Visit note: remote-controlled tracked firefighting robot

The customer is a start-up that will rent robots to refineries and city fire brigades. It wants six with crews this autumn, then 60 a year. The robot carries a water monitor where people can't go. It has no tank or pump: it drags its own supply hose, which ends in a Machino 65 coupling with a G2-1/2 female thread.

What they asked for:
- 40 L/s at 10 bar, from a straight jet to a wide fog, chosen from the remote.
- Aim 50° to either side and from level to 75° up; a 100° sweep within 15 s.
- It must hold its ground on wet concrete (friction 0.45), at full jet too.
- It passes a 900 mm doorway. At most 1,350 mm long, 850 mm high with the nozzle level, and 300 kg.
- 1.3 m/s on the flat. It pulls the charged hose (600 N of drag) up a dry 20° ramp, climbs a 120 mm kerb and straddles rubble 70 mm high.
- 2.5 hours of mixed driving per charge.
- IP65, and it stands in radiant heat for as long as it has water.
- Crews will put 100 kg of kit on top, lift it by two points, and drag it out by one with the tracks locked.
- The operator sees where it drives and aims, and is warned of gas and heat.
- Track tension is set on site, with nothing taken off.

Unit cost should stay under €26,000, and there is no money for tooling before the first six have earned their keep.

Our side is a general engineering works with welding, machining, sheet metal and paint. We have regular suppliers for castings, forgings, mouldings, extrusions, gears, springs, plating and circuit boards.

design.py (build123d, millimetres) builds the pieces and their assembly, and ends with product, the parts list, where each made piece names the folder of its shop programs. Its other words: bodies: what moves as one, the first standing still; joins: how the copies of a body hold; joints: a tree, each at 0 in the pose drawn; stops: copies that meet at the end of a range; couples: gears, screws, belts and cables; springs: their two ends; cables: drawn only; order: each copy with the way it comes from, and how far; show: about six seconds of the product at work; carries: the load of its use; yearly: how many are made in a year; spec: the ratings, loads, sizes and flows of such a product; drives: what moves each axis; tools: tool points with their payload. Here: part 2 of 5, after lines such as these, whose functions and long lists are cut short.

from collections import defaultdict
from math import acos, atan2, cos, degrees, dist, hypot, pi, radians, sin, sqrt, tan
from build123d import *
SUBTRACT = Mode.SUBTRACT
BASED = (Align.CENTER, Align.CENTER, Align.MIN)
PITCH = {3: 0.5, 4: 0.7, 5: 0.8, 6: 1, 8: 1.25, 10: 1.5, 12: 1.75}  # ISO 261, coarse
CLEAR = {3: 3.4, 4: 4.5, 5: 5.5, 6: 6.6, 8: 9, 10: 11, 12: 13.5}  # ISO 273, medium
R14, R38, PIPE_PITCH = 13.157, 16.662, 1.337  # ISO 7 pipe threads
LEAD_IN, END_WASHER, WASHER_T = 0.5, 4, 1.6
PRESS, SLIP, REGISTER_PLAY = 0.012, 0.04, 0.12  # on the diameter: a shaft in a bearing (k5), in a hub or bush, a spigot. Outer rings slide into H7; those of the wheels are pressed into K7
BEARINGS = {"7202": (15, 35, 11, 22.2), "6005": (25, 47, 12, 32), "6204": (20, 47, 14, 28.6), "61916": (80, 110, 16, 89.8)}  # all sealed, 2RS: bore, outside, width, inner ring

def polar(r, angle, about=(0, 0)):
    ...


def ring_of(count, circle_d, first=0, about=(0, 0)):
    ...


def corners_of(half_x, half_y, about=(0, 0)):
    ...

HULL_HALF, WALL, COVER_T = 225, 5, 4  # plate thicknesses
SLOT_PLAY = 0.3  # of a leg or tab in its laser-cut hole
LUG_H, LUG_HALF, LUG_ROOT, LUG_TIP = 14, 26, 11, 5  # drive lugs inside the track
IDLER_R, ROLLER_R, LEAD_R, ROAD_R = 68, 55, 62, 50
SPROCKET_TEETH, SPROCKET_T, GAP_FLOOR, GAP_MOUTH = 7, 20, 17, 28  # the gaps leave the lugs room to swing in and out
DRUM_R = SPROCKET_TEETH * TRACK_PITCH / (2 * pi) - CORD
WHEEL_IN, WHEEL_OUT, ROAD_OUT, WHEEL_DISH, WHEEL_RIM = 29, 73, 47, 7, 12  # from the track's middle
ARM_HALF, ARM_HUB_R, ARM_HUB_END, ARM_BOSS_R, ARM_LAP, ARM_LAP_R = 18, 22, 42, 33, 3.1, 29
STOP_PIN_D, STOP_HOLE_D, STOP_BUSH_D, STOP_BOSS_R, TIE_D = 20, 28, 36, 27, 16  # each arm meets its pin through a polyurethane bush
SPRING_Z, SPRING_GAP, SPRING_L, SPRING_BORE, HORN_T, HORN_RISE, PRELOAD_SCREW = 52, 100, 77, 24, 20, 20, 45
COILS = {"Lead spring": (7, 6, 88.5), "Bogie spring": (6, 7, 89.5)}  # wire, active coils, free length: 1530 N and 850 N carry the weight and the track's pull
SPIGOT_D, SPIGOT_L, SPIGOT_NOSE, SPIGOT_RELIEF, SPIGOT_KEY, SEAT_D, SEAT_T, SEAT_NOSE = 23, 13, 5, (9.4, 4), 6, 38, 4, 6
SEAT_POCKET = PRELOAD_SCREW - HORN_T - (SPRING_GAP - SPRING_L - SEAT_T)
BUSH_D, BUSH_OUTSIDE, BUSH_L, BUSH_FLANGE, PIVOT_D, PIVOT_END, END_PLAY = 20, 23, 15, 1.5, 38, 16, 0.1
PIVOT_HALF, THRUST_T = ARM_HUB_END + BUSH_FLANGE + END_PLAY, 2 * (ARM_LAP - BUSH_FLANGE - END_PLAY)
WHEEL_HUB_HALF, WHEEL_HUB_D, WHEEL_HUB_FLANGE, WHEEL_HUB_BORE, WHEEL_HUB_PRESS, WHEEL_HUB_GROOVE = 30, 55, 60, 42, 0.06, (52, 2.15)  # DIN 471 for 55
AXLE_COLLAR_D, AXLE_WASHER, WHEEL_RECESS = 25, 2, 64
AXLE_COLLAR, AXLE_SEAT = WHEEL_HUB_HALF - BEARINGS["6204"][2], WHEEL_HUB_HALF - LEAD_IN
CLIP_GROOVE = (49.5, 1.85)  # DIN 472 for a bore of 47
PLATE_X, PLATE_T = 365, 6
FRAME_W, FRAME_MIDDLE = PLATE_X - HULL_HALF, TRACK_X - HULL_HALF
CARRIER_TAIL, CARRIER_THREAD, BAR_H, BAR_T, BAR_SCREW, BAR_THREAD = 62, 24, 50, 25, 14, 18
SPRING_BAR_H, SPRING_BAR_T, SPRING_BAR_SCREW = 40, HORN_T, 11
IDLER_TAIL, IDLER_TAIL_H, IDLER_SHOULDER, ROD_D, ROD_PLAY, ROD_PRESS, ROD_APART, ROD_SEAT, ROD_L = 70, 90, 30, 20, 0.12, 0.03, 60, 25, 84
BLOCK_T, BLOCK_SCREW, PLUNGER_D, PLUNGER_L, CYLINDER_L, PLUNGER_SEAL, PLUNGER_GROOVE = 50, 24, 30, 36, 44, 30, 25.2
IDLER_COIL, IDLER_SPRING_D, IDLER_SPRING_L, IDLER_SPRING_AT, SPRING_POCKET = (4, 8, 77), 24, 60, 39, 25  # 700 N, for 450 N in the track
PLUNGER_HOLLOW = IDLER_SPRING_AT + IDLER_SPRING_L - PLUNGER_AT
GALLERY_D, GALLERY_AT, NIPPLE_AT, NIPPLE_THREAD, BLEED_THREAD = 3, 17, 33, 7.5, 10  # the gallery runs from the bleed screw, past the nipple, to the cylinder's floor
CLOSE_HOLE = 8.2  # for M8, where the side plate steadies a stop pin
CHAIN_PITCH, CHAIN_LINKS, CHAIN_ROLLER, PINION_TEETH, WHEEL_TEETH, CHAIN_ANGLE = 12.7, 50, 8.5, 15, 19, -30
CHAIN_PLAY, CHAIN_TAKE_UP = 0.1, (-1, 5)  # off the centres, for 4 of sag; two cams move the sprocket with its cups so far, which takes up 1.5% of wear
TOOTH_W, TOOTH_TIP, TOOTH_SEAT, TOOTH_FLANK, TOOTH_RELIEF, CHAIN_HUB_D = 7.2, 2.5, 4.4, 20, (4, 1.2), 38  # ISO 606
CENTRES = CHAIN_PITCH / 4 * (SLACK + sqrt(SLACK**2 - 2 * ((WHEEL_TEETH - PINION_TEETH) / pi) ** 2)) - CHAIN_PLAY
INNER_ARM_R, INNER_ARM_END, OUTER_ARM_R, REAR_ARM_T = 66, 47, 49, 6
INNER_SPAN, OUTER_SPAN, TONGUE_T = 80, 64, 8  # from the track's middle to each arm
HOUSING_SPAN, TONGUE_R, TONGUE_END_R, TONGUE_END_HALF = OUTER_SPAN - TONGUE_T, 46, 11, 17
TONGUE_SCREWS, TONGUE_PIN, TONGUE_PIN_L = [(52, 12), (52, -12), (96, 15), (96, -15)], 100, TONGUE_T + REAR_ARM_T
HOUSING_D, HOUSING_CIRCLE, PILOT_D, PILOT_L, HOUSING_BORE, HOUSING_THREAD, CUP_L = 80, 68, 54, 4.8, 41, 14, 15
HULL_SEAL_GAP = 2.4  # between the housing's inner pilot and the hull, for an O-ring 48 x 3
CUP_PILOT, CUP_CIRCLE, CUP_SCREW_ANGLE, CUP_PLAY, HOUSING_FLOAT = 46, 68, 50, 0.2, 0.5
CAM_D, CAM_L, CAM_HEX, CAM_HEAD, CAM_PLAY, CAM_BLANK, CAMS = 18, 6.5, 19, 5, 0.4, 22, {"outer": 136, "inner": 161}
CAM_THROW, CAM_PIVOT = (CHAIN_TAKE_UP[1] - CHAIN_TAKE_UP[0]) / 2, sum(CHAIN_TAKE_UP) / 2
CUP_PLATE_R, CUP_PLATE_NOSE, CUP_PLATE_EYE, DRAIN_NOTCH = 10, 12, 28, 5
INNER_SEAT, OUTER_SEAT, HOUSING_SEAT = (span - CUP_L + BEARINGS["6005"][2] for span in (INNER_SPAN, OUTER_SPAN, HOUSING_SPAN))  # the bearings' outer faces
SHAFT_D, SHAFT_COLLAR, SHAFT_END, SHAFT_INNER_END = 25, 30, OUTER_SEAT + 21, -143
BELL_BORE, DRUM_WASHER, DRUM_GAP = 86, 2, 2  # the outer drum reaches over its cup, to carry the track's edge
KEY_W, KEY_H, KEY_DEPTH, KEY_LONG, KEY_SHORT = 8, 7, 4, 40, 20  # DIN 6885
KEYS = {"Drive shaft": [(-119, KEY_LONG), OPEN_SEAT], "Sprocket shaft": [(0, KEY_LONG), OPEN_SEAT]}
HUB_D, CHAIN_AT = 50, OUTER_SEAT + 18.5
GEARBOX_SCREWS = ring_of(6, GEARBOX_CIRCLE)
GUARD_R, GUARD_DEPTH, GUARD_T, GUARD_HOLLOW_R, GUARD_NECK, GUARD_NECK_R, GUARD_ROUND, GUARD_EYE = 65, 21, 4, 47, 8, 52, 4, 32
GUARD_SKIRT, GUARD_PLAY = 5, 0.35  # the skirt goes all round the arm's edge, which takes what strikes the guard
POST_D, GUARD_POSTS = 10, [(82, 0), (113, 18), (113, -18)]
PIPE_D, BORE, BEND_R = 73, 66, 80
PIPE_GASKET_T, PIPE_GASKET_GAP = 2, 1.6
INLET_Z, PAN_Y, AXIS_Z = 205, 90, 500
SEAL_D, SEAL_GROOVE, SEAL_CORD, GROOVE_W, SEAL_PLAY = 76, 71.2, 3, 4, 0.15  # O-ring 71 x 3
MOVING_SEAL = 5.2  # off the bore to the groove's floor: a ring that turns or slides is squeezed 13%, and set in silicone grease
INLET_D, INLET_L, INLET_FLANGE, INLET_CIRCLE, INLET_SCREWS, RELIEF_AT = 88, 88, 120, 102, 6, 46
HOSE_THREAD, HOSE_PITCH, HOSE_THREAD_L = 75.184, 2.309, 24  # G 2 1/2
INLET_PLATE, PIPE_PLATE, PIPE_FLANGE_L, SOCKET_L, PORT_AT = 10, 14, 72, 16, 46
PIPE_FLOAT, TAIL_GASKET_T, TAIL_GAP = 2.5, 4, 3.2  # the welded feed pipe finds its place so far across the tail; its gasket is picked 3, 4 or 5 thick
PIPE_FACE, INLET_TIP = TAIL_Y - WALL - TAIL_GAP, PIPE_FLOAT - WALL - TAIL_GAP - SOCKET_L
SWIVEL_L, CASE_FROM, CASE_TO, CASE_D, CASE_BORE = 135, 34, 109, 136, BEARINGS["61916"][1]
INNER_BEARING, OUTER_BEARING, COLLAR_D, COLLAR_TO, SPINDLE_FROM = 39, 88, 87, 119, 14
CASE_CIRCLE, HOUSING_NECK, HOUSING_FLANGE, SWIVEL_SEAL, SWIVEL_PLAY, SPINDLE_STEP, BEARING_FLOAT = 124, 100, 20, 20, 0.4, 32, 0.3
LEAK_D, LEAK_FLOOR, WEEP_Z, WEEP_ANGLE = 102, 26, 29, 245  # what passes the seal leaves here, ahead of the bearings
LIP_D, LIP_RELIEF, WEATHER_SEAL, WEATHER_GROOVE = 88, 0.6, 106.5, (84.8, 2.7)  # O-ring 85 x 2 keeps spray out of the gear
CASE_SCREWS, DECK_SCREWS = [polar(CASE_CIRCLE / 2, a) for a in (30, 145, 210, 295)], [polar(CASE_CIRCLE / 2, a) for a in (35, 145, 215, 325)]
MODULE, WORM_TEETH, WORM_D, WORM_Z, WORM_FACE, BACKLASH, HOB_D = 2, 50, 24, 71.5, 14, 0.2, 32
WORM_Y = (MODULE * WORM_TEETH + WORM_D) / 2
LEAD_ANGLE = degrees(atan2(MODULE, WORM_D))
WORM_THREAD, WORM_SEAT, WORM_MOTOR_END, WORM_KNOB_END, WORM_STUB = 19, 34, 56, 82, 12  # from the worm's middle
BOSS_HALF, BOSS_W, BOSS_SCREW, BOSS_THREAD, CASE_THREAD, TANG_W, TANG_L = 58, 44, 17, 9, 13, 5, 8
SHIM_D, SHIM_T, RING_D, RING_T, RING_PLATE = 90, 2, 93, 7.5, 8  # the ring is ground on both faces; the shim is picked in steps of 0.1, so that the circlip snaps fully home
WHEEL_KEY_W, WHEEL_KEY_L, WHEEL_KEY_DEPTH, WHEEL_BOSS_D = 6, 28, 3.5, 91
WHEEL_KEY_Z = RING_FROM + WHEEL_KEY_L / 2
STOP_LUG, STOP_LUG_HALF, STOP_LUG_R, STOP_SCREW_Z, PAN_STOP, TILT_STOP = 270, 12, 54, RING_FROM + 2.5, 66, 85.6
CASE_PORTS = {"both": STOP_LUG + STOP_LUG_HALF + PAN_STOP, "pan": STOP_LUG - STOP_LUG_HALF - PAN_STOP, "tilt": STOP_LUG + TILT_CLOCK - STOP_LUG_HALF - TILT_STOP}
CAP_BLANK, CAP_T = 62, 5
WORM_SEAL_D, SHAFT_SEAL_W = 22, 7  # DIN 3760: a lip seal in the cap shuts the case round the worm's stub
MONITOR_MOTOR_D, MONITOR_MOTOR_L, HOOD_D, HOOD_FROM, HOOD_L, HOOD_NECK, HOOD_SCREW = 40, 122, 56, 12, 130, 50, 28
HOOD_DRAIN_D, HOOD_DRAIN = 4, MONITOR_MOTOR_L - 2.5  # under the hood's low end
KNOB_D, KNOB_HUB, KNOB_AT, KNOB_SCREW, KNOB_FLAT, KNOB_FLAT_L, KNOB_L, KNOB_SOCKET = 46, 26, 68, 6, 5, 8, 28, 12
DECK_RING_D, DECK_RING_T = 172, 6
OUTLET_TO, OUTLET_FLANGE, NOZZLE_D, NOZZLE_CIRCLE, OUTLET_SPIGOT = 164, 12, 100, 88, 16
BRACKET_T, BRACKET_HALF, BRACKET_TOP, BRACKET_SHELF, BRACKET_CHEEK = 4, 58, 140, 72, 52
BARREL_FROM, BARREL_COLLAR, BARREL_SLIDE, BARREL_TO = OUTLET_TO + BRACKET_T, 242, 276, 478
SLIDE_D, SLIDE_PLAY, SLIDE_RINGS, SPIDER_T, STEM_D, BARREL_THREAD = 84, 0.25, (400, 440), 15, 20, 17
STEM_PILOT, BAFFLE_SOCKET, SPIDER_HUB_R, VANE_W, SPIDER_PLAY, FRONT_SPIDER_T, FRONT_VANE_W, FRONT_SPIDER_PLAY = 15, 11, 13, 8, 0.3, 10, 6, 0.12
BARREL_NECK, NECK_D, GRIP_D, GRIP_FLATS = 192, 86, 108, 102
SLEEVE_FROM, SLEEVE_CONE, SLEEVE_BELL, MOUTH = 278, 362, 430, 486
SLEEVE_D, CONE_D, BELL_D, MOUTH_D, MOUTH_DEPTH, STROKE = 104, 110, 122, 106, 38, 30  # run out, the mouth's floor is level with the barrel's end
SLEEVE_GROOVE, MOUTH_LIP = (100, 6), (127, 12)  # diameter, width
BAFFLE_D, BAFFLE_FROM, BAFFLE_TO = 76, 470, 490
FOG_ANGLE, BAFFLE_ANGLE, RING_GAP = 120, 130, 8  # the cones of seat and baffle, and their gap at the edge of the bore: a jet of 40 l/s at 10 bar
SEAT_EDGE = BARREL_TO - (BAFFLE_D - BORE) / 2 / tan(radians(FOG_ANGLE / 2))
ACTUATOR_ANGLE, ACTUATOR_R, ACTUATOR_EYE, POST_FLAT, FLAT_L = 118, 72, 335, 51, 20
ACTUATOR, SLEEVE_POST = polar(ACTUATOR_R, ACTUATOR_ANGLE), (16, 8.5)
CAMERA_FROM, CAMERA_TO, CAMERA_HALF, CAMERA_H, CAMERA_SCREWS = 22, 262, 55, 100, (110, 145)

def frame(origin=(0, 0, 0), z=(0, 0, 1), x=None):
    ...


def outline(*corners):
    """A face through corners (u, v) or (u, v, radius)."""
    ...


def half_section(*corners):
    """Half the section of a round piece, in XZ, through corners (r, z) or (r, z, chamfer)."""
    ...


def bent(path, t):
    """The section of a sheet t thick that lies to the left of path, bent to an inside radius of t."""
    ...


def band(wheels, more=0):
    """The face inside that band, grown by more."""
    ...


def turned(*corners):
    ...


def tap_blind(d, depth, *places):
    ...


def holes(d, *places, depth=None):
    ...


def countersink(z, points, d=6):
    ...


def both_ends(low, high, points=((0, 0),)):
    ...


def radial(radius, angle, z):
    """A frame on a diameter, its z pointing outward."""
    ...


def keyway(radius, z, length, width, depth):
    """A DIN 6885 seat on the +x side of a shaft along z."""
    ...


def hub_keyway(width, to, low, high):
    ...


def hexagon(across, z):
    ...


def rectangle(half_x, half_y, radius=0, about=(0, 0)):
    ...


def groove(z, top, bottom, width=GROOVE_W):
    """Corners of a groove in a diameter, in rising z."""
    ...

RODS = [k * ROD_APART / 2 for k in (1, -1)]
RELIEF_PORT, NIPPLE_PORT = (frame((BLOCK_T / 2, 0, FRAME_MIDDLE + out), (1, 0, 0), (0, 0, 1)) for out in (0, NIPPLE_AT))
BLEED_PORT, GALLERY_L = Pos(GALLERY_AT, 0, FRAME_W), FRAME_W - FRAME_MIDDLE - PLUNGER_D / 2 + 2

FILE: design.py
def make_tension_block():
    """z from the hull's side; its bores open to -x."""
    mouths = [frame((-BLOCK_T / 2, y, FRAME_MIDDLE), (-1, 0, 0)) for y in (0, *RODS)]
    with BuildPart() as part:
        Box(BLOCK_T, IDLER_TAIL_H, FRAME_W, align=BASED)
        holes(PLUNGER_D, mouths[0], depth=CYLINDER_L)
        holes(8, RELIEF_PORT, depth=BLOCK_T - CYLINDER_L)
        tap_blind(8, NIPPLE_THREAD, NIPPLE_PORT)
        tap_blind(8, BLEED_THREAD, BLEED_PORT)
        holes(GALLERY_D, BLEED_PORT, depth=GALLERY_L)
        holes(ROD_D, *mouths[1:])
        for mouth, d in zip(mouths, (PLUNGER_D, ROD_D, ROD_D)):
            with Locations(mouth * Pos(0, 0, -1)):
                Cone(d / 2, d / 2 + 1, 1, align=BASED, mode=SUBTRACT)
        tap_blind(8, BAR_THREAD, *both_ends(0, FRAME_W, [(0, k * BLOCK_SCREW) for k in (1, -1)]))
    return part.part


def plunger_blank(hollow=()):
    d = PLUNGER_D - ROD_PLAY
    return half_section(*(hollow or [(0, 0)]), (d / 2, 0, LEAD_IN), *groove(PLUNGER_SEAL, d, PLUNGER_GROOVE), (d / 2, PLUNGER_L, 1), (0, PLUNGER_L))


def make_tension_plunger():
    """z from its nose."""
    with BuildPart() as part:
        revolve(plunger_blank([(0, PLUNGER_HOLLOW), (SPRING_POCKET / 2, PLUNGER_HOLLOW), (SPRING_POCKET / 2, 0)]), Axis.Z)
    return part.part


def make_idler_spring():
    return make_ring(IDLER_SPRING_D - 2 * IDLER_COIL[0], IDLER_SPRING_D, IDLER_SPRING_L)


def make_wheel_hub():
    """Its flange and a circlip hold it in the arm. The axle's collar is the longer, so that the bearings run free between these shoulders."""
    seat, bore, shoulder, half, (root, width) = (BEARINGS["6204"][1] - PRESS) / 2, WHEEL_HUB_BORE / 2, AXLE_COLLAR - END_PLAY, WHEEL_HUB_HALF, WHEEL_HUB_GROOVE
    fit, nose = (WHEEL_HUB_D + WHEEL_HUB_PRESS) / 2, (WHEEL_HUB_D - REGISTER_PLAY) / 2
    with BuildPart() as part:
        revolve(half_section((seat, -half, LEAD_IN), (WHEEL_HUB_FLANGE / 2, -half, LEAD_IN), (WHEEL_HUB_FLANGE / 2, -ARM_HALF), (fit, -ARM_HALF), (fit, ARM_HALF), (root / 2, ARM_HALF), (root / 2, ARM_HALF + width), (nose, ARM_HALF + width),
                             (nose, half, 1), (seat, half, LEAD_IN), (seat, shoulder), (bore, shoulder), (bore, -shoulder), (seat, -shoulder)), Axis.Z)
    return part.part


def wheel(radius, outer):
    """z from the track's middle; the recess reaches over the hub's end, and its floor bears through a washer on a bearing's inner ring."""
    bore, recess, floor = BEARINGS["6204"][0] / 2, WHEEL_HUB_HALF + AXLE_WASHER, outer - WHEEL_DISH
    with BuildPart() as part:
        revolve(half_section((bore, recess, LEAD_IN), (WHEEL_RECESS / 2, recess), (WHEEL_RECESS / 2, WHEEL_IN, LEAD_IN), (radius, WHEEL_IN, 2), (radius, outer, 2), (radius - WHEEL_RIM + 4, outer), (radius - WHEEL_RIM, floor), (bore, floor, LEAD_IN)), Axis.Z)
    return part.part


def make_idler_wheel():
    return wheel(IDLER_R, WHEEL_OUT)


def make_lead_wheel():
    return wheel(LEAD_R, WHEEL_OUT)


def make_top_roller():
    return wheel(ROLLER_R, WHEEL_OUT)


def make_road_wheel():
    return wheel(ROAD_R, ROAD_OUT)


def axle_end(outer):
    return outer - WHEEL_DISH - 1


def axle(outer):
    slip, seat, end = (BEARINGS["6204"][0] - SLIP) / 2, (BEARINGS["6204"][0] + PRESS) / 2, axle_end(outer)
    half = [(AXLE_COLLAR_D / 2, AXLE_COLLAR, LEAD_IN), (seat, AXLE_COLLAR), (seat, AXLE_SEAT), (slip, AXLE_SEAT), (slip, end, 1), (0, end)]
    with BuildPart() as part:
        revolve(half_section(*[(r, -z, *chamfer) for r, z, *chamfer in half[::-1]], *half), Axis.Z)
        tap_blind(10, 20, *both_ends(-end, end))
    return part.part


def make_long_axle():
    return axle(WHEEL_OUT)


def make_short_axle():
    return axle(ROAD_OUT)


def make_pivot_shaft():
    """z from the hull's side."""
    journal, low, high, end = (BUSH_D - SLIP) / 2, FRAME_MIDDLE - PIVOT_HALF, FRAME_MIDDLE + PIVOT_HALF, FRAME_W + PLATE_T - 1
    with BuildPart() as part:
        revolve(half_section((0, 1 - WALL), (journal, 1 - WALL, 1), (journal, 0), (PIVOT_D / 2, 0, LEAD_IN), (PIVOT_D / 2, low, LEAD_IN), (journal, low), (journal, high, LEAD_IN), ((PIVOT_END - SLIP) / 2, high), ((PIVOT_END - SLIP) / 2, end, LEAD_IN), (0, end)), Axis.Z)
        tap_blind(10, 20, *both_ends(1 - WALL, end))
    return part.part


def spacer(outside, bore, length):
    with BuildPart() as part:
        revolve(half_section((bore / 2, 0, LEAD_IN), (outside / 2, 0, LEAD_IN), (outside / 2, length, LEAD_IN), (bore / 2, length, LEAD_IN)), Axis.Z)
    return part.part


def make_pivot_sleeve():
    return spacer(PIVOT_D, PIVOT_END, FRAME_W - FRAME_MIDDLE - PIVOT_HALF)


def make_lap_collar():
    return spacer(PIVOT_D, BUSH_D, PIVOT_HALF + THRUST_T / 2 - END_PLAY)


def make_pivot_cap():
    with BuildPart() as part:
        revolve(half_section((CLEAR[10] / 2, 0), (23, 0, LEAD_IN), (23, 5, 2), (CLEAR[10] / 2, 5)), Axis.Z)
    return part.part


def make_cross_pin():
    """Ties the side plate to the hull."""
    with BuildPart() as part:
        revolve(half_section((0, 0), (TIE_D / 2, 0, 1), (TIE_D / 2, FRAME_W, 1), (0, FRAME_W)), Axis.Z)
        tap_blind(8, BAR_THREAD, *both_ends(0, FRAME_W))
    return part.part


def make_stop_pin():
    """z from the hull's side, in which its spigot stands."""
    spigot = (PIVOT_END - SLIP) / 2
    with BuildPart() as part:
        revolve(half_section((0, 1 - WALL), (spigot, 1 - WALL, LEAD_IN), (spigot, 0), (STOP_PIN_D / 2, 0), (STOP_PIN_D / 2, FRAME_W, LEAD_IN), (0, FRAME_W)), Axis.Z)
        tap_blind(10, 20, frame((0, 0, 1 - WALL), (0, 0, -1)))
        tap_blind(8, BAR_THREAD, Pos(0, 0, FRAME_W))
    return part.part


def spigot_blank():
    (relief, long), bore = SPIGOT_RELIEF, SPIGOT_KEY / 2
    return half_section((bore, -SPIGOT_L), (6, -SPIGOT_L, 1.2), (6, -long), (relief / 2, -long), (relief / 2, 0), (SPIGOT_D / 2, 0, LEAD_IN), (SPIGOT_D / 2, SPIGOT_NOSE, 1), (bore, SPIGOT_NOSE))


def make_spring_spigot():
    """M12, so that one kind of arm takes a spigot or a preload screw."""
    with BuildPart() as part:
        revolve(spigot_blank(), Axis.Z)
        extrude(hexagon(SPIGOT_KEY + 0.1, SPIGOT_NOSE), -SPIGOT_NOSE - SPIGOT_L, mode=SUBTRACT)
    return part.part


def seat_blank(pocket=()):
    return half_section(*(pocket or [(0, -SEAT_T)]), (SEAT_D / 2, -SEAT_T, LEAD_IN), (SEAT_D / 2, 0), (SPIGOT_D / 2, 0), (SPIGOT_D / 2, SEAT_NOSE, 1), (0, SEAT_NOSE))


def make_spring_seat():
    """The spring stands on z = 0, and the preload screw's tip in the pocket."""
    r, floor = (12 + SLOT_PLAY) / 2, SEAT_POCKET - SEAT_T
    with BuildPart() as part:
        revolve(seat_blank([(0, floor), (r, floor), (r, -SEAT_T)]), Axis.Z)
    return part.part


def coil_spring(name):
    with BuildPart() as part:
        Cylinder(SPRING_BORE / 2 + COILS[name][0], SPRING_L, align=BASED)
        holes(SPRING_BORE, (0, 0))
    return part.part


def make_lead_spring():
    return coil_spring("Lead spring")


def make_bogie_spring():
    return coil_spring("Bogie spring")


def make_spring_bar():
    with BuildPart() as part:
        Box(SPRING_BAR_T, SPRING_BAR_H, FRAME_W, align=BASED)
        tap_blind(8, BAR_THREAD, *both_ends(0, FRAME_W, [(0, k * SPRING_BAR_SCREW) for k in (1, -1)]))
        holes(12, frame((0, 0, FRAME_MIDDLE), (1, 0, 0)))
    return part.part


def make_carrier_bar():
    with BuildPart() as part:
        Box(BAR_T, BAR_H, FRAME_W, align=BASED)
        tap_blind(8, BAR_THREAD, *[frame((0, k * BAR_SCREW, 0), (0, 0, -1)) for k in (1, -1)])
        tap_blind(6, BAR_THREAD, *[Pos(0, k * BAR_SCREW, FRAME_W) for k in (1, -1)])
        holes(CLEAR[12], *[frame((0, k * BAR_SCREW, FRAME_MIDDLE), (1, 0, 0)) for k in (1, -1)])
    return part.part


# ---------------------------------------------------------------- final drive: x from the drive shaft to the sprocket
HOUSING_SCREWS, CUP_SCREWS = ring_of(6, HOUSING_CIRCLE, 30), corners_of(*polar(CUP_CIRCLE / 2, CUP_SCREW_ANGLE))
ARM_CUP_SCREWS = [(CENTRES + x, y) for x, y in CUP_SCREWS]
CAM_SCREWS = {which: (at + CAM_PIVOT, 0) for which, at in CAMS.items()}


def rear_arm_face(radius, end=None):
    return band([(0, 0, radius), (CENTRES, 0, end or radius)])


def take_up_slots(d, way, *points):
    """way: 1 where the screws move with the sprocket, -1 where the plate does."""
    for x, y in points:
        extrude(band([(x + way * shift, y, d / 2) for shift in CHAIN_TAKE_UP]), REAR_ARM_T, mode=SUBTRACT)


def make_inner_rear_arm():
    with BuildPart() as part:
        extrude(rear_arm_face(INNER_ARM_R, INNER_ARM_END), REAR_ARM_T)
        holes(PILOT_D + 0.2, (0, 0))
        holes(CLEAR[8], *GEARBOX_SCREWS)
        holes(8, CAM_SCREWS["inner"])
        countersink(REAR_ARM_T, HOUSING_SCREWS)
        take_up_slots(CUP_PILOT + 0.2, 1, (CENTRES, 0))
        take_up_slots(CLEAR[6], 1, *ARM_CUP_SCREWS)
    return part.part


def make_outer_rear_arm():
    """Slides on the tongue plate, and takes the chain guard with it; the notches drain the guard on either side of the robot."""
    with BuildPart() as part:
        extrude(rear_arm_face(OUTER_ARM_R), REAR_ARM_T)
        holes(CUP_PILOT + 0.2, (CENTRES, 0))
        holes(6, *GUARD_POSTS)
        holes(2 * DRAIN_NOTCH, *[polar(OUTER_ARM_R, k * (90 + CHAIN_ANGLE), (CENTRES, 0)) for k in (1, -1)])
        countersink(REAR_ARM_T, ARM_CUP_SCREWS)
        take_up_slots(PILOT_D + 0.2, -1, (0, 0))
        take_up_slots(8.2, -1, (TONGUE_PIN, 0))
        take_up_slots(CLEAR[8], -1, *TONGUE_SCREWS)
        extrude(band([(CAMS["outer"] - CAM_PLAY / 2, k * CAM_THROW, (CAM_D + CAM_PLAY) / 2) for k in (1, -1)]), REAR_ARM_T, mode=SUBTRACT)
    return part.part


def make_tongue_plate():
    with BuildPart() as part:
        extrude(band([(0, 0, TONGUE_R), *[(CAM_SCREWS["outer"][0], k * TONGUE_END_HALF, TONGUE_END_R) for k in (-1, 1)]]), TONGUE_T)
        holes(PILOT_D + 0.2, (0, 0))
        holes(8, (TONGUE_PIN, 0), CAM_SCREWS["outer"], *TONGUE_SCREWS)
        countersink(TONGUE_T, HOUSING_SCREWS)
    return part.part


def cam_blank():
    return half_section((0, 0), (CAM_D / 2, 0, LEAD_IN), (CAM_D / 2, CAM_L), (CAM_BLANK / 2, CAM_L), (CAM_BLANK / 2, CAM_L + CAM_HEAD), (0, CAM_L + CAM_HEAD))


def make_chain_cam():
    """Longer than the plate that it moves is thick, so that its screw locks it alone."""
    with BuildPart() as part:
        revolve(cam_blank(), Axis.Z)
        extrude(hexagon(CAM_HEX, 0), CAM_L + CAM_HEAD, mode=Mode.INTERSECT)
        holes(CLOSE_HOLE, (CAM_THROW, 0))
    return part.part


def make_cup_plate():
    """Clamps the inner cup over the arm's slots; the cam bears on its nose."""
    (x, y), nose = CUP_SCREWS[0], CAMS["inner"] + CAM_D / 2 - CENTRES + CUP_PLATE_R
    with BuildPart() as part:
        extrude(band([(*p, CUP_PLATE_R) for p in ((x, y), (-x, y), (nose, CUP_PLATE_NOSE), (nose, -CUP_PLATE_NOSE), (-x, -y), (x, -y))]), REAR_ARM_T)
        holes(CUP_PLATE_EYE, (0, 0))
        holes(CLEAR[6], *CUP_SCREWS)
    return part.part


def drive_housing_blank():
    def end(span, way, shoulder, pilot):
        corners = [(HOUSING_BORE / 2, shoulder), (seat, shoulder), (seat, pilot, LEAD_IN), (PILOT_D / 2, pilot, LEAD_IN), (PILOT_D / 2, span), (HOUSING_D / 2, span, 1)]
        return [(c[0], way * c[1], *c[2:]) for c in corners[::way]]

    seat = BEARINGS["6005"][1] / 2
    return half_section(*end(HOUSING_SPAN, 1, HOUSING_SPAN - CUP_L, OUTER_SPAN + PILOT_L), *end(INNER_SPAN, -1, INNER_SPAN - CUP_L - HOUSING_FLOAT, INNER_SPAN + REAR_ARM_T - HULL_SEAL_GAP))


def make_drive_housing():
    """The outer bearing locates the shaft, between its shoulder and a circlip; the inner one floats."""
    with BuildPart() as part:
        revolve(drive_housing_blank(), Axis.Z)
        with Locations((0, 0, HOUSING_SEAT)):
            Cylinder(CLIP_GROOVE[0] / 2, CLIP_GROOVE[1], align=BASED, mode=SUBTRACT)
        tap_blind(6, HOUSING_THREAD, *both_ends(-INNER_SPAN, HOUSING_SPAN, HOUSING_SCREWS))
    return part.part


def make_bearing_cup():
    """z from the face that bears on the rear arm."""
    seat, floor = BEARINGS["6005"][1] / 2, BEARINGS["6005"][2] - CUP_L + CUP_PLAY
    with BuildPart() as part:
        revolve(half_section((seat, -CUP_L, LEAD_IN), (HOUSING_D / 2, -CUP_L, 1), (HOUSING_D / 2, 0, 1), (CUP_PILOT / 2, 0), (CUP_PILOT / 2, PILOT_L, LEAD_IN), (HOUSING_BORE / 2, PILOT_L, LEAD_IN), (HOUSING_BORE / 2, floor), (seat, floor)), Axis.Z)
        holes(6, *CUP_SCREWS)
    return part.part


def make_drive_shaft():
    r, low, high = (SHAFT_D + PRESS) / 2, CUP_L - INNER_SPAN, HOUSING_SPAN - CUP_L
    with BuildPart() as part:
        revolve(half_section((0, SHAFT_INNER_END), (r, SHAFT_INNER_END, 1), (r, low), (SHAFT_COLLAR / 2, low, LEAD_IN), (SHAFT_COLLAR / 2, high, LEAD_IN), (r, high), (r, SHAFT_END, 1), (0, SHAFT_END)), Axis.Z)
        tap_blind(10, 20, Pos(0, 0, SHAFT_END))
        for z, length in KEYS["Drive shaft"]:
            keyway(SHAFT_D / 2, z, length, KEY_W, KEY_DEPTH)
    return part.part


def make_sprocket_shaft():
    r, inner = (SHAFT_D + PRESS) / 2, 1 - INNER_SEAT
    with BuildPart() as part:
        revolve(half_section((0, inner), (r, inner, 1), (r, SHAFT_END, 1), (0, SHAFT_END)), Axis.Z)
        tap_blind(10, 20, *both_ends(inner, SHAFT_END))
        for z, length in KEYS["Sprocket shaft"]:
            keyway(SHAFT_D / 2, z, length, KEY_W, KEY_DEPTH)
    return part.part


KEYWAY_TO = SHAFT_D / 2 + 3.3  # DIN 6885


def sprocket_hub_blank(stock=0):
    """stock stays on the wall of the bore until the hub is welded in."""
    bore = (SHAFT_D + SLIP) / 2 - stock
    return half_section((bore, -WHEEL_IN, LEAD_IN + stock), (HUB_D / 2, -WHEEL_IN, 1), (HUB_D / 2, WHEEL_IN, 1), (bore, WHEEL_IN, LEAD_IN + stock))


def make_sprocket_hub():
    with BuildPart() as part:
        revolve(sprocket_hub_blank(), Axis.Z)
        hub_keyway(KEY_W, KEYWAY_TO, -WHEEL_IN, WHEEL_IN)
    return part.part


def make_track_sprocket():
    """The track lies on its lands, and the lugs drop into its gaps."""
    floor, mouth = DRUM_R - LUG_H - 1.5, DRUM_R + 2
    with BuildPart() as part:
        with BuildSketch() as plate:
            Circle(DRUM_R)
            with PolarLocations(0, SPROCKET_TEETH, 180 / SPROCKET_TEETH):
                add(outline((floor, -GAP_FLOOR / 2, 3), (mouth, -GAP_MOUTH / 2), (mouth, GAP_MOUTH / 2), (floor, GAP_FLOOR / 2, 3)), mode=SUBTRACT)
            fillet([v for v in plate.vertices() if hypot(v.X, v.Y) > DRUM_R - 0.1 and abs(v.Y) > 1], 3)
            Circle(HUB_D / 2 + 0.15, mode=SUBTRACT)
        extrude(plate.sketch, SPROCKET_T / 2, both=True)
    return part.part


def make_inner_drum():
    bore, face = (SHAFT_D + SLIP) / 2, INNER_SPAN - CUP_L - DRUM_WASHER
    return turned((bore, WHEEL_IN, LEAD_IN), (DRUM_R, WHEEL_IN, 2), (DRUM_R, face, 2), (bore, face, LEAD_IN))


def make_outer_drum():
    bore, floor, rim = (SHAFT_D + SLIP) / 2, OUTER_SPAN - CUP_L - DRUM_WASHER, OUTER_SPAN - DRUM_GAP
    return turned((bore, WHEEL_IN, LEAD_IN), (DRUM_R, WHEEL_IN, 2), (DRUM_R, rim, 2), (BELL_BORE / 2, rim, LEAD_IN), (BELL_BORE / 2, floor), (bore, floor, LEAD_IN))


def pitch_radius(teeth):
    return CHAIN_PITCH / 2 / sin(pi / teeth)


def chain_teeth(teeth):
    """ISO 606: a roller seat on +x, and flanks that run on from it to the tips."""
    pitch, seating = pitch_radius(teeth), 180 - (130 - 90 / teeth) / 2
    foot, centre = (polar(r, seating, (pitch, 0)) for r in (TOOTH_SEAT, TOOTH_SEAT + TOOTH_FLANK))
    reach, tip_r = hypot(*centre), pitch + TOOTH_TIP
    tip = polar(tip_r, degrees(atan2(centre[1], centre[0]) - acos((reach**2 + tip_r**2 - TOOTH_FLANK**2) / (2 * reach * tip_r))))
    middle = polar(TOOTH_FLANK, degrees(atan2(foot[1] + tip[1] - 2 * centre[1], foot[0] + tip[0] - 2 * centre[0])), centre)
    flank = Edge.make_three_point_arc(foot, middle, tip)
    land = Edge.make_line(tip, polar(tip_r, 360 / teeth - degrees(atan2(tip[1], tip[0]))))
    gap = [flank.mirror(Plane.XZ), Edge.make_three_point_arc((foot[0], -foot[1]), (pitch - TOOTH_SEAT, 0), foot), flank, land]
    face = Face(Wire([edge.rotate(Axis.Z, k * 360 / teeth) for k in range(teeth) for edge in gap]))
    return face if face.normal_at().Z > 0 else -face


def chain_sprocket_blank(teeth, seat):
    """Its hub reaches in to the bearing's inner ring at seat."""
    bore, tip, hub, half, (depth, relief) = (SHAFT_D + SLIP) / 2, pitch_radius(teeth) + TOOTH_TIP + 0.3, CHAIN_HUB_D / 2, TOOTH_W / 2, TOOTH_RELIEF
    return half_section((bore, seat, LEAD_IN), (15.5, seat, LEAD_IN), (15.5, seat + 3), (hub, seat + 3, LEAD_IN), (hub, CHAIN_AT - half), (tip - depth, CHAIN_AT - half), (tip, CHAIN_AT - half + relief),
                        (tip, CHAIN_AT + half - relief), (tip - depth, CHAIN_AT + half), (bore, CHAIN_AT + half, LEAD_IN))


def chain_sprocket(teeth, seat):
    with BuildPart() as part:
        revolve(chain_sprocket_blank(teeth, seat), Axis.Z)
        extrude(chain_teeth(teeth), 2 * CHAIN_AT, mode=Mode.INTERSECT)
        hub_keyway(KEY_W, KEYWAY_TO, seat, CHAIN_AT + TOOTH_W)
    return part.part


def make_chain_pinion():
    return chain_sprocket(PINION_TEETH, HOUSING_SEAT)


def make_chain_wheel():
    return chain_sprocket(WHEEL_TEETH, OUTER_SEAT)


def make_chain_guard():
    """z from its seat on the arm; the neck reaches in under the track's edge."""
    with BuildPart() as part:
        extrude(Plane.XY.offset(-GUARD_SKIRT) * rear_arm_face(GUARD_NECK_R), GUARD_SKIRT + GUARD_NECK)
        extrude(Plane.XY.offset(GUARD_NECK) * rear_arm_face(GUARD_R), GUARD_DEPTH + GUARD_T - GUARD_NECK)
        fillet(part.edges().group_by(Axis.Z)[-1], GUARD_ROUND)
        extrude(rear_arm_face(OUTER_ARM_R + GUARD_PLAY), -GUARD_SKIRT, mode=SUBTRACT)
        extrude(rear_arm_face(GUARD_HOLLOW_R), GUARD_DEPTH, mode=SUBTRACT)
        holes(GUARD_EYE, (0, 0), (CENTRES, 0))
        holes(CLEAR[6], *GUARD_POSTS)
    return part.part


def make_guard_post():
    return spacer(POST_D, CLEAR[6], GUARD_DEPTH)


# ---------------------------------------------------------------- waterway
def tube(length):
    with BuildPart() as part:
        Cylinder(PIPE_D / 2, length, align=BASED)
        holes(BORE, (0, 0))
    return part.part

FEED_L = PIPE_FACE - PIPE_FLANGE_L - PAN_Y - BEND_R
SPIGOT_R = (SEAL_D - SEAL_PLAY) / 2


def make_feed_tube():
    return tube(FEED_L)


def make_cross_tube():
    return tube(SWIVEL_L)


def make_pipe_gasket():
    """One seals the coupling's parallel thread; the other presses the spider onto its shoulder."""
    with BuildPart() as part:
        Cylinder(SEAL_D / 2 - 0.5, PIPE_GASKET_T, align=BASED)
        holes(BORE, (0, 0))
    return part.part


def make_tail_gasket():
    with BuildPart() as part:
        Cylinder(INLET_FLANGE / 2, TAIL_GASKET_T, align=BASED)
        holes(SEAL_D + 1, (0, 0))
        holes(CLEAR[6], *ring_of(INLET_SCREWS, INLET_CIRCLE))
    return part.part


def make_inlet():
    """z outward from the tail's outer face."""
    tip, end = INLET_TIP, INLET_L + HOSE_THREAD_L
    with BuildPart() as part:
        revolve(half_section((BORE / 2, tip), (SPIGOT_R, tip, 1), *groove(tip + 5.5, 2 * SPIGOT_R, SEAL_GROOVE), (SPIGOT_R, 0), (INLET_FLANGE / 2, 0, 1), (INLET_FLANGE / 2, INLET_PLATE, 1), (INLET_D / 2, INLET_PLATE), (INLET_D / 2, INLET_L, 1),
                             (HOSE_THREAD / 2 - 1.75, INLET_L), (HOSE_THREAD / 2 - 1.75, INLET_L + 5), (HOSE_THREAD / 2, INLET_L + 5), (HOSE_THREAD / 2, end, 1.5), (BORE / 2, end, LEAD_IN)), Axis.Z)
        holes(CLEAR[6], *ring_of(INLET_SCREWS, INLET_CIRCLE))
        holes(R38, frame((0, INLET_D / 2, RELIEF_AT), (0, 1, 0)), depth=INLET_D / 2)
    return part.part


FLANGE_PORTS = VALVE_PORT, PRESSURE_PORT = [frame((*polar(INLET_D / 2, angle), PORT_AT), (*polar(1, angle), 0), (*polar(1, angle - 90), 0)) for angle in (90, 180)]


def make_pipe_flange():
    """z inward from its gasket on the tail."""
    hub = PIPE_FLANGE_L - 12
    with BuildPart() as part:
        revolve(half_section((SEAL_D / 2, 0, 1), (INLET_FLANGE / 2, 0, 1), (INLET_FLANGE / 2, PIPE_PLATE, 1), (INLET_D / 2, PIPE_PLATE), (INLET_D / 2, hub, 2), (PIPE_D / 2, hub), (PIPE_D / 2, PIPE_FLANGE_L), (BORE / 2, PIPE_FLANGE_L), (BORE / 2, SOCKET_L), (SEAL_D / 2, SOCKET_L)), Axis.Z)
        holes(6, *ring_of(INLET_SCREWS, INLET_CIRCLE))
        holes(R14, *FLANGE_PORTS, depth=INLET_D / 4)
    return part.part


SWIVEL_BEARING, WORM_BEARING = BEARINGS["61916"], BEARINGS["7202"]
CASE_LIP = OUTER_BEARING + SWIVEL_BEARING[2]


def make_swivel_housing():
    """Its register enters the case behind the floating bearing."""
    register, top = (CASE_BORE - REGISTER_PLAY) / 2, INNER_BEARING - BEARING_FLOAT
    with BuildPart() as part:
        revolve(half_section((BORE / 2, 0), (PIPE_D / 2, 0), (PIPE_D / 2, 10), (HOUSING_NECK / 2, 10, 2), (HOUSING_NECK / 2, HOUSING_FLANGE), (CASE_D / 2, HOUSING_FLANGE, 1), (CASE_D / 2, CASE_FROM, LEAD_IN), (register, CASE_FROM), (register, top, LEAD_IN),
                             (LEAK_D / 2, top, LEAD_IN), (LEAK_D / 2, LEAK_FLOOR), (SEAL_D / 2, LEAK_FLOOR, 1), (SEAL_D / 2, SPINDLE_FROM - 1), (BORE / 2, SPINDLE_FROM - 1)), Axis.Z)
        holes(CLEAR[6], *CASE_SCREWS)
        tap_blind(6, 8, weep := radial(CASE_D / 2, WEEP_ANGLE, WEEP_Z))
        holes(6 - PITCH[6], weep, depth=(CASE_D - LEAK_D) / 2 + 1)
    return part.part


def make_swivel_spindle():
    seat, nose = SWIVEL_BEARING[0] + PRESS, SEAL_D - SWIVEL_PLAY
    with BuildPart() as part:
        revolve(half_section((BORE / 2, SPINDLE_FROM, LEAD_IN), (nose / 2, SPINDLE_FROM, 1), *groove(SWIVEL_SEAL, nose, SEAL_D - MOVING_SEAL), (nose / 2, SPINDLE_STEP), (seat / 2, SPINDLE_STEP, LEAD_IN), *groove(INNER_BEARING - 1.325, seat, 76.5, 2.65),  # DIN 471 for 80
                             (seat / 2, CASE_LIP), (COLLAR_D / 2, CASE_LIP, LEAD_IN), *groove(WEATHER_SEAL, COLLAR_D, *WEATHER_GROOVE), (COLLAR_D / 2, COLLAR_TO, 1), (PIPE_D / 2, COLLAR_TO), (PIPE_D / 2, SWIVEL_L), (BORE / 2, SWIVEL_L)), Axis.Z)
        keyway(SWIVEL_BEARING[0] / 2, WHEEL_KEY_Z, WHEEL_KEY_L, WHEEL_KEY_W, WHEEL_KEY_DEPTH)
    return part.part


WHEEL_KEYWAY_TO = SWIVEL_BEARING[0] / 2 + 2.8


def make_stop_ring(thick=RING_T):
    """Each flank of its lug lies flat against the side of an M8 stop screw."""
    flanks = [[polar(4, STOP_LUG + way * (STOP_LUG_HALF - 90), polar(r, STOP_LUG + way * STOP_LUG_HALF)) for r in (RING_D / 2 - 2, STOP_LUG_R)] for way in (1, -1)]
    with BuildPart() as part:
        with BuildSketch() as ring:
            add(outline(*flanks[0], *flanks[1][::-1]))
            Circle(RING_D / 2)
            Circle(SWIVEL_BEARING[0] / 2 + 0.15, mode=SUBTRACT)
        extrude(ring.sketch, thick)
        hub_keyway(WHEEL_KEY_W + 0.2, WHEEL_KEYWAY_TO, 0, thick)
    return part.part


def throat(z):
    """How far the teeth rise, at z from the wheel's middle, to wrap round the worm."""
    return z**2 / HOB_D


def gear_outline(rise):
    """Involute teeth of 20 degrees, shifted outward by rise, with a gap on +x."""
    pitch, pressure = MODULE * WORM_TEETH / 2, radians(20)
    radii = [pitch + rise + k * MODULE for k in (-1.2, -1 / 8, 1)]
    half = [degrees((pi * MODULE / 2 + 2 * rise * tan(pressure) - BACKLASH) / (2 * pitch) + tan(pressure) - pressure - tan(a := acos(pitch * cos(pressure) / r)) + a) for r in radii]
    edges, step = [], 360 / WORM_TEETH
    for k in range(WORM_TEETH):
        rising, falling = ([polar(r, (k + 0.5) * step + way * h) for r, h in zip(radii, half)] for way in (-1, 1))
        edges += [Edge.make_three_point_arc(*rising), Edge.make_line(rising[2], falling[2]), Edge.make_three_point_arc(*falling[::-1]), Edge.make_line(falling[0], polar(radii[0], (k + 1.5) * step - half[0]))]
    return Wire(edges)


WHEEL_TIP = MODULE * (WORM_TEETH + 2) / 2


def worm_wheel_blank(rim=WHEEL_TIP + throat(WORM_FACE / 2)):
    bore, low, high = (SWIVEL_BEARING[0] + SLIP) / 2, WORM_Z - WORM_FACE / 2, WORM_Z + WORM_FACE / 2
    return half_section((bore, low, LEAD_IN), (rim, low), (rim, high), (WHEEL_BOSS_D / 2, high), (WHEEL_BOSS_D / 2, OUTER_BEARING, LEAD_IN), (bore, OUTER_BEARING, LEAD_IN))


def make_worm_wheel():
    """Throated, so that the worm bears along a line."""
    twist = degrees(tan(radians(LEAD_ANGLE)) / (MODULE * WORM_TEETH / 2))
    with BuildPart() as part:
        add(Solid.make_loft([Pos(0, 0, WORM_Z + z) * Rot(0, 0, twist * z) * gear_outline(throat(z)) for z in (-WORM_FACE / 2, 0, WORM_FACE / 2)]))
        holes(WHEEL_BOSS_D, (0, 0, OUTER_BEARING), depth=SWIVEL_L)
        revolve(worm_wheel_blank(WHEEL_BOSS_D / 2 + 1), Axis.Z)
        hub_keyway(WHEEL_KEY_W, WHEEL_KEYWAY_TO, INNER_BEARING, OUTER_BEARING)
    return part.part


WORM_LEAD, WORM_ROOT, WORM_TIP = pi * MODULE, WORM_D / 2 - 1.25 * MODULE, WORM_D / 2 + MODULE
WORM_GAP = WORM_LEAD / 2 - 2.5 * MODULE * tan(radians(20))  # at the root


def worm_blank():
    seat, neck, outer = (WORM_BEARING[0] + PRESS) / 2, WORM_ROOT - 0.5, WORM_SEAT + WORM_BEARING[2]
    return half_section((0, -WORM_MOTOR_END), (7, -WORM_MOTOR_END, LEAD_IN), (7, -outer), (seat, -outer), (seat, -WORM_SEAT), (neck, -WORM_SEAT), (neck, -WORM_THREAD), (WORM_TIP, -WORM_THREAD), (WORM_TIP, WORM_THREAD), (neck, WORM_THREAD),
                        (neck, WORM_SEAT), (seat, WORM_SEAT), (seat, outer), ((WORM_STUB - SLIP) / 2, outer), ((WORM_STUB - SLIP) / 2, WORM_KNOB_END, LEAD_IN), (0, WORM_KNOB_END))


def make_worm():
    """One right-hand start, with a gap on +x at z = 0."""
    flare = WORM_GAP / 2 + (WORM_TIP + 0.3 - WORM_ROOT) * tan(radians(20))
    gap = half_section((WORM_ROOT, -WORM_GAP / 2), (WORM_TIP + 0.3, -flare), (WORM_TIP + 0.3, flare), (WORM_ROOT, WORM_GAP / 2))
    turn = Solid.sweep(gap, Wire([Edge.make_helix(WORM_LEAD, WORM_LEAD, WORM_D / 2)]), is_frenet=True)
    with BuildPart() as part:
        revolve(worm_blank(), Axis.Z)
        for k in range(-4, 4):
            add(Pos(0, 0, k * WORM_LEAD) * turn, mode=SUBTRACT)
        with Locations((0, 0, -WORM_MOTOR_END)):
            Box(TANG_W, WORM_D, TANG_L, align=BASED, mode=SUBTRACT)
        with Locations(frame((KNOB_FLAT, 0, KNOB_AT + KNOB_SCREW), (1, 0, 0), (0, 0, 1))):
            Box(KNOB_FLAT_L, WORM_STUB, WORM_STUB, align=BASED, mode=SUBTRACT)
    return part.part


def case_outline():
    with BuildSketch() as case:
        Circle(CASE_D / 2)
        add(outline((BOSS_HALF, 0), (BOSS_HALF, WORM_Y + BOSS_W / 2, 1), (-BOSS_HALF, WORM_Y + BOSS_W / 2, 1), (-BOSS_HALF, 0)))
        fillet([v for v in case.vertices() if 30 < v.Y < 40], 11)
    return case.face()


def worm_end(way):
    """The frame on one end of the worm's boss, z outward."""
    return frame((way * BOSS_HALF, WORM_Y, WORM_Z), (way, 0, 0), (0, 1, 0))


BOSS_SCREWS = corners_of(BOSS_SCREW, BOSS_SCREW)


def make_gear_case():
    relief = CASE_LIP + LIP_RELIEF  # the lip bears on the outer ring alone
    with BuildPart() as part:
        extrude(Plane.XY.offset(CASE_FROM) * case_outline(), CASE_TO - CASE_FROM)
        revolve(half_section((0, CASE_FROM), (CASE_BORE / 2 + LEAD_IN, CASE_FROM), (CASE_BORE / 2, CASE_FROM + LEAD_IN), (CASE_BORE / 2, CASE_LIP), (LEAK_D / 2, CASE_LIP), (LEAK_D / 2, relief), (LIP_D / 2, relief),
                             (LIP_D / 2, CASE_TO - LEAD_IN), (LIP_D / 2 + LEAD_IN, CASE_TO), (0, CASE_TO)), Axis.Z, mode=SUBTRACT)
        holes(WORM_BEARING[1], worm_end(1))
        holes(8, *[radial(CASE_D / 2, angle, STOP_SCREW_Z) for angle in CASE_PORTS.values()], depth=(CASE_D - CASE_BORE) / 2 + 1)
        tap_blind(6, CASE_THREAD, *[frame((*p, CASE_FROM), (0, 0, -1)) for p in CASE_SCREWS], *[Pos(*p, CASE_TO) for p in DECK_SCREWS])
        tap_blind(4, BOSS_THREAD, *[worm_end(way) * Pos(*p) for way in (1, -1) for p in BOSS_SCREWS])
    return part.part


WORM_PILOT, WORM_LAND = BOSS_HALF - WORM_SEAT - WORM_BEARING[2], WORM_BEARING[1] / 2 - 3  # cap and motor bear on the outer rings
CAP_RECESS = 2 - WORM_PILOT
WORM_SEAL_AT = CAP_RECESS + LEAD_IN + SHAFT_SEAL_W


def boss_face():
    return rectangle(BOSS_W / 2, BOSS_W / 2, 4)


def worm_cap_blank():
    pilot, reach = (WORM_BEARING[1] - SLIP) / 2, WORM_PILOT - 0.1  # the worm's end play
    return half_section((WORM_LAND, -reach), (pilot, -reach, LEAD_IN), (pilot, 0), (CAP_BLANK / 2, 0), (CAP_BLANK / 2, CAP_T), (WORM_STUB / 2 + 0.25, CAP_T), (WORM_STUB / 2 + 0.25, WORM_SEAL_AT),
                        (WORM_SEAL_D / 2, WORM_SEAL_AT), (WORM_SEAL_D / 2, CAP_RECESS, LEAD_IN), (WORM_LAND, CAP_RECESS))


def make_worm_cap():
    with BuildPart() as part:
        revolve(worm_cap_blank(), Axis.Z)
        extrude(boss_face(), BOSS_W, both=True, mode=Mode.INTERSECT)
        holes(CLEAR[4], *BOSS_SCREWS)
    return part.part


def knob_blank():
    return half_section((WORM_STUB / 2, 0, LEAD_IN), (KNOB_HUB / 2, 0, 1), (KNOB_HUB / 2, 12), (KNOB_D / 2, 12, 1), (KNOB_D / 2, KNOB_L, 3), (WORM_STUB / 2, KNOB_L, LEAD_IN))


def make_hand_knob():
    """Knurled; turns the tilt worm when the power is off. A hexagon key in its socket is the crank that raises the head"""
    with BuildPart() as part:
        revolve(knob_blank(), Axis.Z)
        extrude(hexagon(KNOB_SOCKET + 0.1, KNOB_L), -KNOB_SOCKET, mode=SUBTRACT)
        holes(5, frame((KNOB_HUB / 2, 0, KNOB_SCREW), (1, 0, 0)), depth=KNOB_HUB / 2)
    return part.part


def make_motor_hood():
    """z from the worm boss; the motor's lead leaves through the end."""
    bore = MONITOR_MOTOR_D / 2 + 0.1
    with BuildPart() as part:
        revolve(half_section((bore, HOOD_FROM, LEAD_IN), (HOOD_NECK / 2, HOOD_FROM, 1), (HOOD_NECK / 2, 48), (HOOD_D / 2, 51), (HOOD_D / 2, HOOD_L, 3), (6, HOOD_L), (6, MONITOR_MOTOR_L), (bore, MONITOR_MOTOR_L)), Axis.Z)
        holes(5, frame((HOOD_NECK / 2, 0, HOOD_SCREW), (1, 0, 0)), depth=10)
        holes(HOOD_DRAIN_D, radial(HOOD_D / 2, 180, HOOD_DRAIN), depth=10)
    return part.part


def make_deck_ring():
    with BuildPart() as part:
        Cylinder(DECK_RING_D / 2, DECK_RING_T, align=BASED)
        holes(LIP_D, (0, 0))
        countersink(DECK_RING_T, DECK_SCREWS)
    return part.part


# ---------------------------------------------------------------- nozzle
NOZZLE_SCREWS = ring_of(4, NOZZLE_CIRCLE, 45)
SPIDER_AT = BARREL_FROM + OUTLET_SPIGOT


def make_outlet():
    flange, tip = OUTLET_TO - OUTLET_FLANGE, SPIDER_AT - PIPE_GASKET_GAP
    with BuildPart() as part:
        revolve(half_section((BORE / 2, BEND_R), (PIPE_D / 2, BEND_R), (PIPE_D / 2, flange), (NOZZLE_D / 2, flange, 1), (NOZZLE_D / 2, OUTLET_TO, LEAD_IN), (SPIGOT_R, OUTLET_TO), *groove(SPIDER_AT - 7, 2 * SPIGOT_R, SEAL_GROOVE), (SPIGOT_R, tip, 1), (BORE / 2, tip)), Axis.Z)
        holes(CLEAR[6], *NOZZLE_SCREWS)
    return part.part


ACTUATOR_SCREWS = [polar(k * 9, ACTUATOR_ANGLE, ACTUATOR) for k in (1, -1)]


def make_camera_bracket():
    """The wall, clamped behind the nozzle, with a shelf and two cheeks folded back from it."""
    t, half, top, low = BRACKET_T, BRACKET_HALF, BRACKET_TOP, 46
    flat = half - 2 * t
    with BuildPart() as part:
        extrude(Plane.XY.offset(OUTLET_TO) * outline((flat, -flat, flat - 1), (flat, top - 2 * t), (-flat, top - 2 * t), (-flat, -flat, flat - 1)), t)
        extrude(Plane.YZ * bent([(top, BARREL_FROM - BRACKET_SHELF), (top, BARREL_FROM), (top - 3 * t, BARREL_FROM)], t), flat - t, both=True)
        extrude(Plane.XZ.offset(-low) * bent([(half, BARREL_FROM - BRACKET_CHEEK), (half, BARREL_FROM), (-half, BARREL_FROM), (-half, BARREL_FROM - BRACKET_CHEEK)], t), low - top + 3 * t)
        extrude(Plane.YZ * outline((low, BARREL_FROM - 22), (low, BARREL_FROM - BRACKET_CHEEK), (low + 32, BARREL_FROM - BRACKET_CHEEK)), half, both=True, mode=SUBTRACT)
        holes(SEAL_D + 0.5, (0, 0, BARREL_FROM), depth=t)
        holes(CLEAR[6], *[(*p, BARREL_FROM) for p in NOZZLE_SCREWS], *[frame((0, top, z), (0, 1, 0)) for z in CAMERA_SCREWS], depth=t)
        holes(CLEAR[4], *[(*p, BARREL_FROM) for p in ACTUATOR_SCREWS], depth=t)
    return part.part


GRIP_FLAT_ANGLES = (0, 90, 180, 270)


def barrel_blank():
    slide = SLIDE_D - SLIDE_PLAY
    return half_section((SEAL_D / 2, BARREL_FROM, 1), (NOZZLE_D / 2, BARREL_FROM, 1), (NOZZLE_D / 2, BARREL_NECK), (NECK_D / 2, BARREL_NECK), (NECK_D / 2, BARREL_COLLAR), (GRIP_D / 2, BARREL_COLLAR, 1.5), (GRIP_D / 2, BARREL_SLIDE, 1.5), (slide / 2, BARREL_SLIDE),
                        *[c for z in SLIDE_RINGS for c in groove(z, slide, SLIDE_D - MOVING_SEAL)], (slide / 2, BARREL_TO, 1.5), (BAFFLE_D / 2, BARREL_TO), (BORE / 2, SEAT_EDGE), (BORE / 2, SPIDER_AT + SPIDER_T), (SEAL_D / 2, SPIDER_AT + SPIDER_T))


def make_barrel():
    with BuildPart() as part:
        revolve(barrel_blank(), Axis.Z)
        with Locations(*[radial(GRIP_FLATS / 2, angle, (BARREL_COLLAR + BARREL_SLIDE) / 2) for angle in GRIP_FLAT_ANGLES]):
            Box(BARREL_SLIDE - BARREL_COLLAR + 2, GRIP_D, 5, align=BASED, mode=SUBTRACT)
        tap_blind(6, BARREL_THREAD, *[frame((*p, BARREL_FROM), (0, 0, -1)) for p in NOZZLE_SCREWS])
    return part.part


def spider(d, vane, thick):
    with BuildPart() as part:
        with BuildSketch() as star:
            Circle(SPIDER_HUB_R)
            with PolarLocations(SEAL_D / 4, 3):
                Rectangle(SEAL_D / 2, vane)
            Circle(d / 2, mode=Mode.INTERSECT)
            fillet([v for v in star.vertices() if hypot(v.X, v.Y) < SPIDER_HUB_R + 1], 4)
        extrude(star.sketch, thick)
        holes(STEM_PILOT, (0, 0))
    return part.part


def make_spider():
    return spider(SEAL_D - SPIDER_PLAY, VANE_W, SPIDER_T)


def make_front_spider():
    return spider(BORE - FRONT_SPIDER_PLAY, FRONT_VANE_W, FRONT_SPIDER_T)


STEM_ENDS, STEM_SHOULDERS = (SPIDER_AT + 1, BAFFLE_FROM + BAFFLE_SOCKET - 1), (SPIDER_AT + SPIDER_T, BAFFLE_FROM - FRONT_SPIDER_T)


def make_stem():
    (start, end), (low, high), pilot = STEM_ENDS, STEM_SHOULDERS, (STEM_PILOT - SLIP) / 2
    with BuildPart() as part:
        revolve(half_section((0, start), (pilot, start, LEAD_IN), (pilot, low), (STEM_D / 2, low, 0.3), (STEM_D / 2, high, 0.3), (pilot, high), (pilot, end, LEAD_IN), (0, end)), Axis.Z)
        tap_blind(10, 23, *both_ends(start, end))
    return part.part


def make_baffle():
    """Spreads the water to a fog; run out, the sleeve's mouth turns that into a jet."""
    half, floor = radians(BAFFLE_ANGLE / 2), BAFFLE_FROM + BAFFLE_SOCKET
    cone = [(r, SEAT_EDGE + RING_GAP / sin(half) + (r - BORE / 2) / tan(half)) for r in (SPIDER_HUB_R, BAFFLE_D / 2)]
    with BuildPart() as part:
        revolve(half_section((STEM_PILOT / 2, BAFFLE_FROM, LEAD_IN), (SPIDER_HUB_R, BAFFLE_FROM), *cone, (BAFFLE_D / 2, BAFFLE_TO, 1),
                             (CLEAR[10] / 2, BAFFLE_TO), (CLEAR[10] / 2, floor), (STEM_PILOT / 2, floor)), Axis.Z)
    return part.part


def make_sleeve():
    (root, wide), (lip, long) = SLEEVE_GROOVE, MOUTH_LIP
    with BuildPart() as part:
        revolve(half_section((SLIDE_D / 2, SLEEVE_FROM, 1.5), (SLEEVE_D / 2, SLEEVE_FROM, 1.5), (SLEEVE_D / 2, SLEEVE_CONE - wide), (root / 2, SLEEVE_CONE - wide), (root / 2, SLEEVE_CONE), (CONE_D / 2, SLEEVE_CONE),
                             (BELL_D / 2, SLEEVE_BELL), (BELL_D / 2, MOUTH - long), (lip / 2, MOUTH - long, 1), (lip / 2, MOUTH, 2.5), (MOUTH_D / 2, MOUTH, 1), (MOUTH_D / 2, MOUTH - MOUTH_DEPTH), (SLIDE_D / 2, MOUTH - MOUTH_DEPTH, 1)), Axis.Z)
        with Locations(frame((POST_FLAT, 0, ACTUATOR_EYE), (1, 0, 0), (0, 0, 1))):
            Box(FLAT_L, SLEEVE_D, 5, align=BASED, mode=SUBTRACT)
            Hole(4, 12)
    return part.part


def make_sleeve_post():
    return spacer(*SLEEVE_POST, ACTUATOR_R - 6 - POST_FLAT)


# ---------------------------------------------------------------- bought parts
HEADS = {  # across, high, key
    "ISO4762": {3: (5.5, 3, 2.5), 4: (7, 4, 3), 5: (8.5, 5, 4), 6: (10, 6, 5), 8: (13, 8, 6), 10: (16, 10, 8), 12: (18, 12, 10)},
    "ISO7380": {6: (10.5, 3.3, 4), 8: (14, 4.4, 5)},
    "ISO10642": {6: (13.44, 3.72, 4), 8: (17.92, 4.96, 5)},
    "ISO4017": {10: (16, 6.4, 0), 12: (18, 7.5, 0)},
    "ISO4026": {5: (5, 0, 2.5), 8: (8, 0, 4)},
}


def make_screw(standard, d, length):
    across, high, key = HEADS[standard][d]
    r = across / 2
    head = {"ISO4762": [(d / 2, 0), (r, 0), (r, high, high / 10), (0, high)],
            "ISO7380": [(d / 2, 0), (r, 0), (r, 0.15 * high), (0.9 * r, 0.4 * high), (0.68 * r, 0.76 * high), (0.45 * r, high), (0, high)],
            "ISO10642": [(d / 2, -high), (r, 0), (0, 0)]}.get(standard, [(d / 2, 0), (0, 0)])
    top = 0 if standard == "ISO10642" else high
    with BuildPart() as part:
        revolve(half_section((0, -length), (d / 2, -length, min(0.6, 0.12 * d)), *head), Axis.Z)
        if key:
            extrude(hexagon(key, top), -0.55 * (high or d), mode=SUBTRACT)
        else:
            extrude(hexagon(across, 0), high)
    return part.part


def make_nut(d, across, high):
    with BuildPart() as part:
        extrude(hexagon(across, 0), high)
        holes(d, (0, 0))
    return part.part


def make_ring(bore, outside, high):
    return turned((bore / 2, 0), (outside / 2, 0), (outside / 2, high), (bore / 2, high))


def make_inner_ring(size):
    bore, _, width, inner = BEARINGS[size]
    return turned((bore / 2, 0, 0.4), (inner / 2, 0), (inner / 2, width), (bore / 2, width, 0.4))


def make_outer_ring(size):
    """With its seals, which lie a little below the faces."""
    _, outside, width, inner = BEARINGS[size]
    r, land = inner / 2 + 0.05, outside / 2 - 3.4
    return turned((r, 0.3), (land, 0.3), (land, 0), (outside / 2, 0, 0.4), (outside / 2, width, 0.4), (land, width), (land, width - 0.3), (r, width - 0.3))


def make_o_ring(bore, cord):
    with BuildPart() as part:
        Torus((bore + cord) / 2, cord / 2)
    return part.part


def make_circlip(bore, outside, thick):
    with BuildPart() as part:
        add(make_ring(bore, outside, thick))
        with Locations((outside / 2, 0, 0)):
            Box(outside, bore / 5, thick, align=BASED, mode=SUBTRACT)
    return part.part
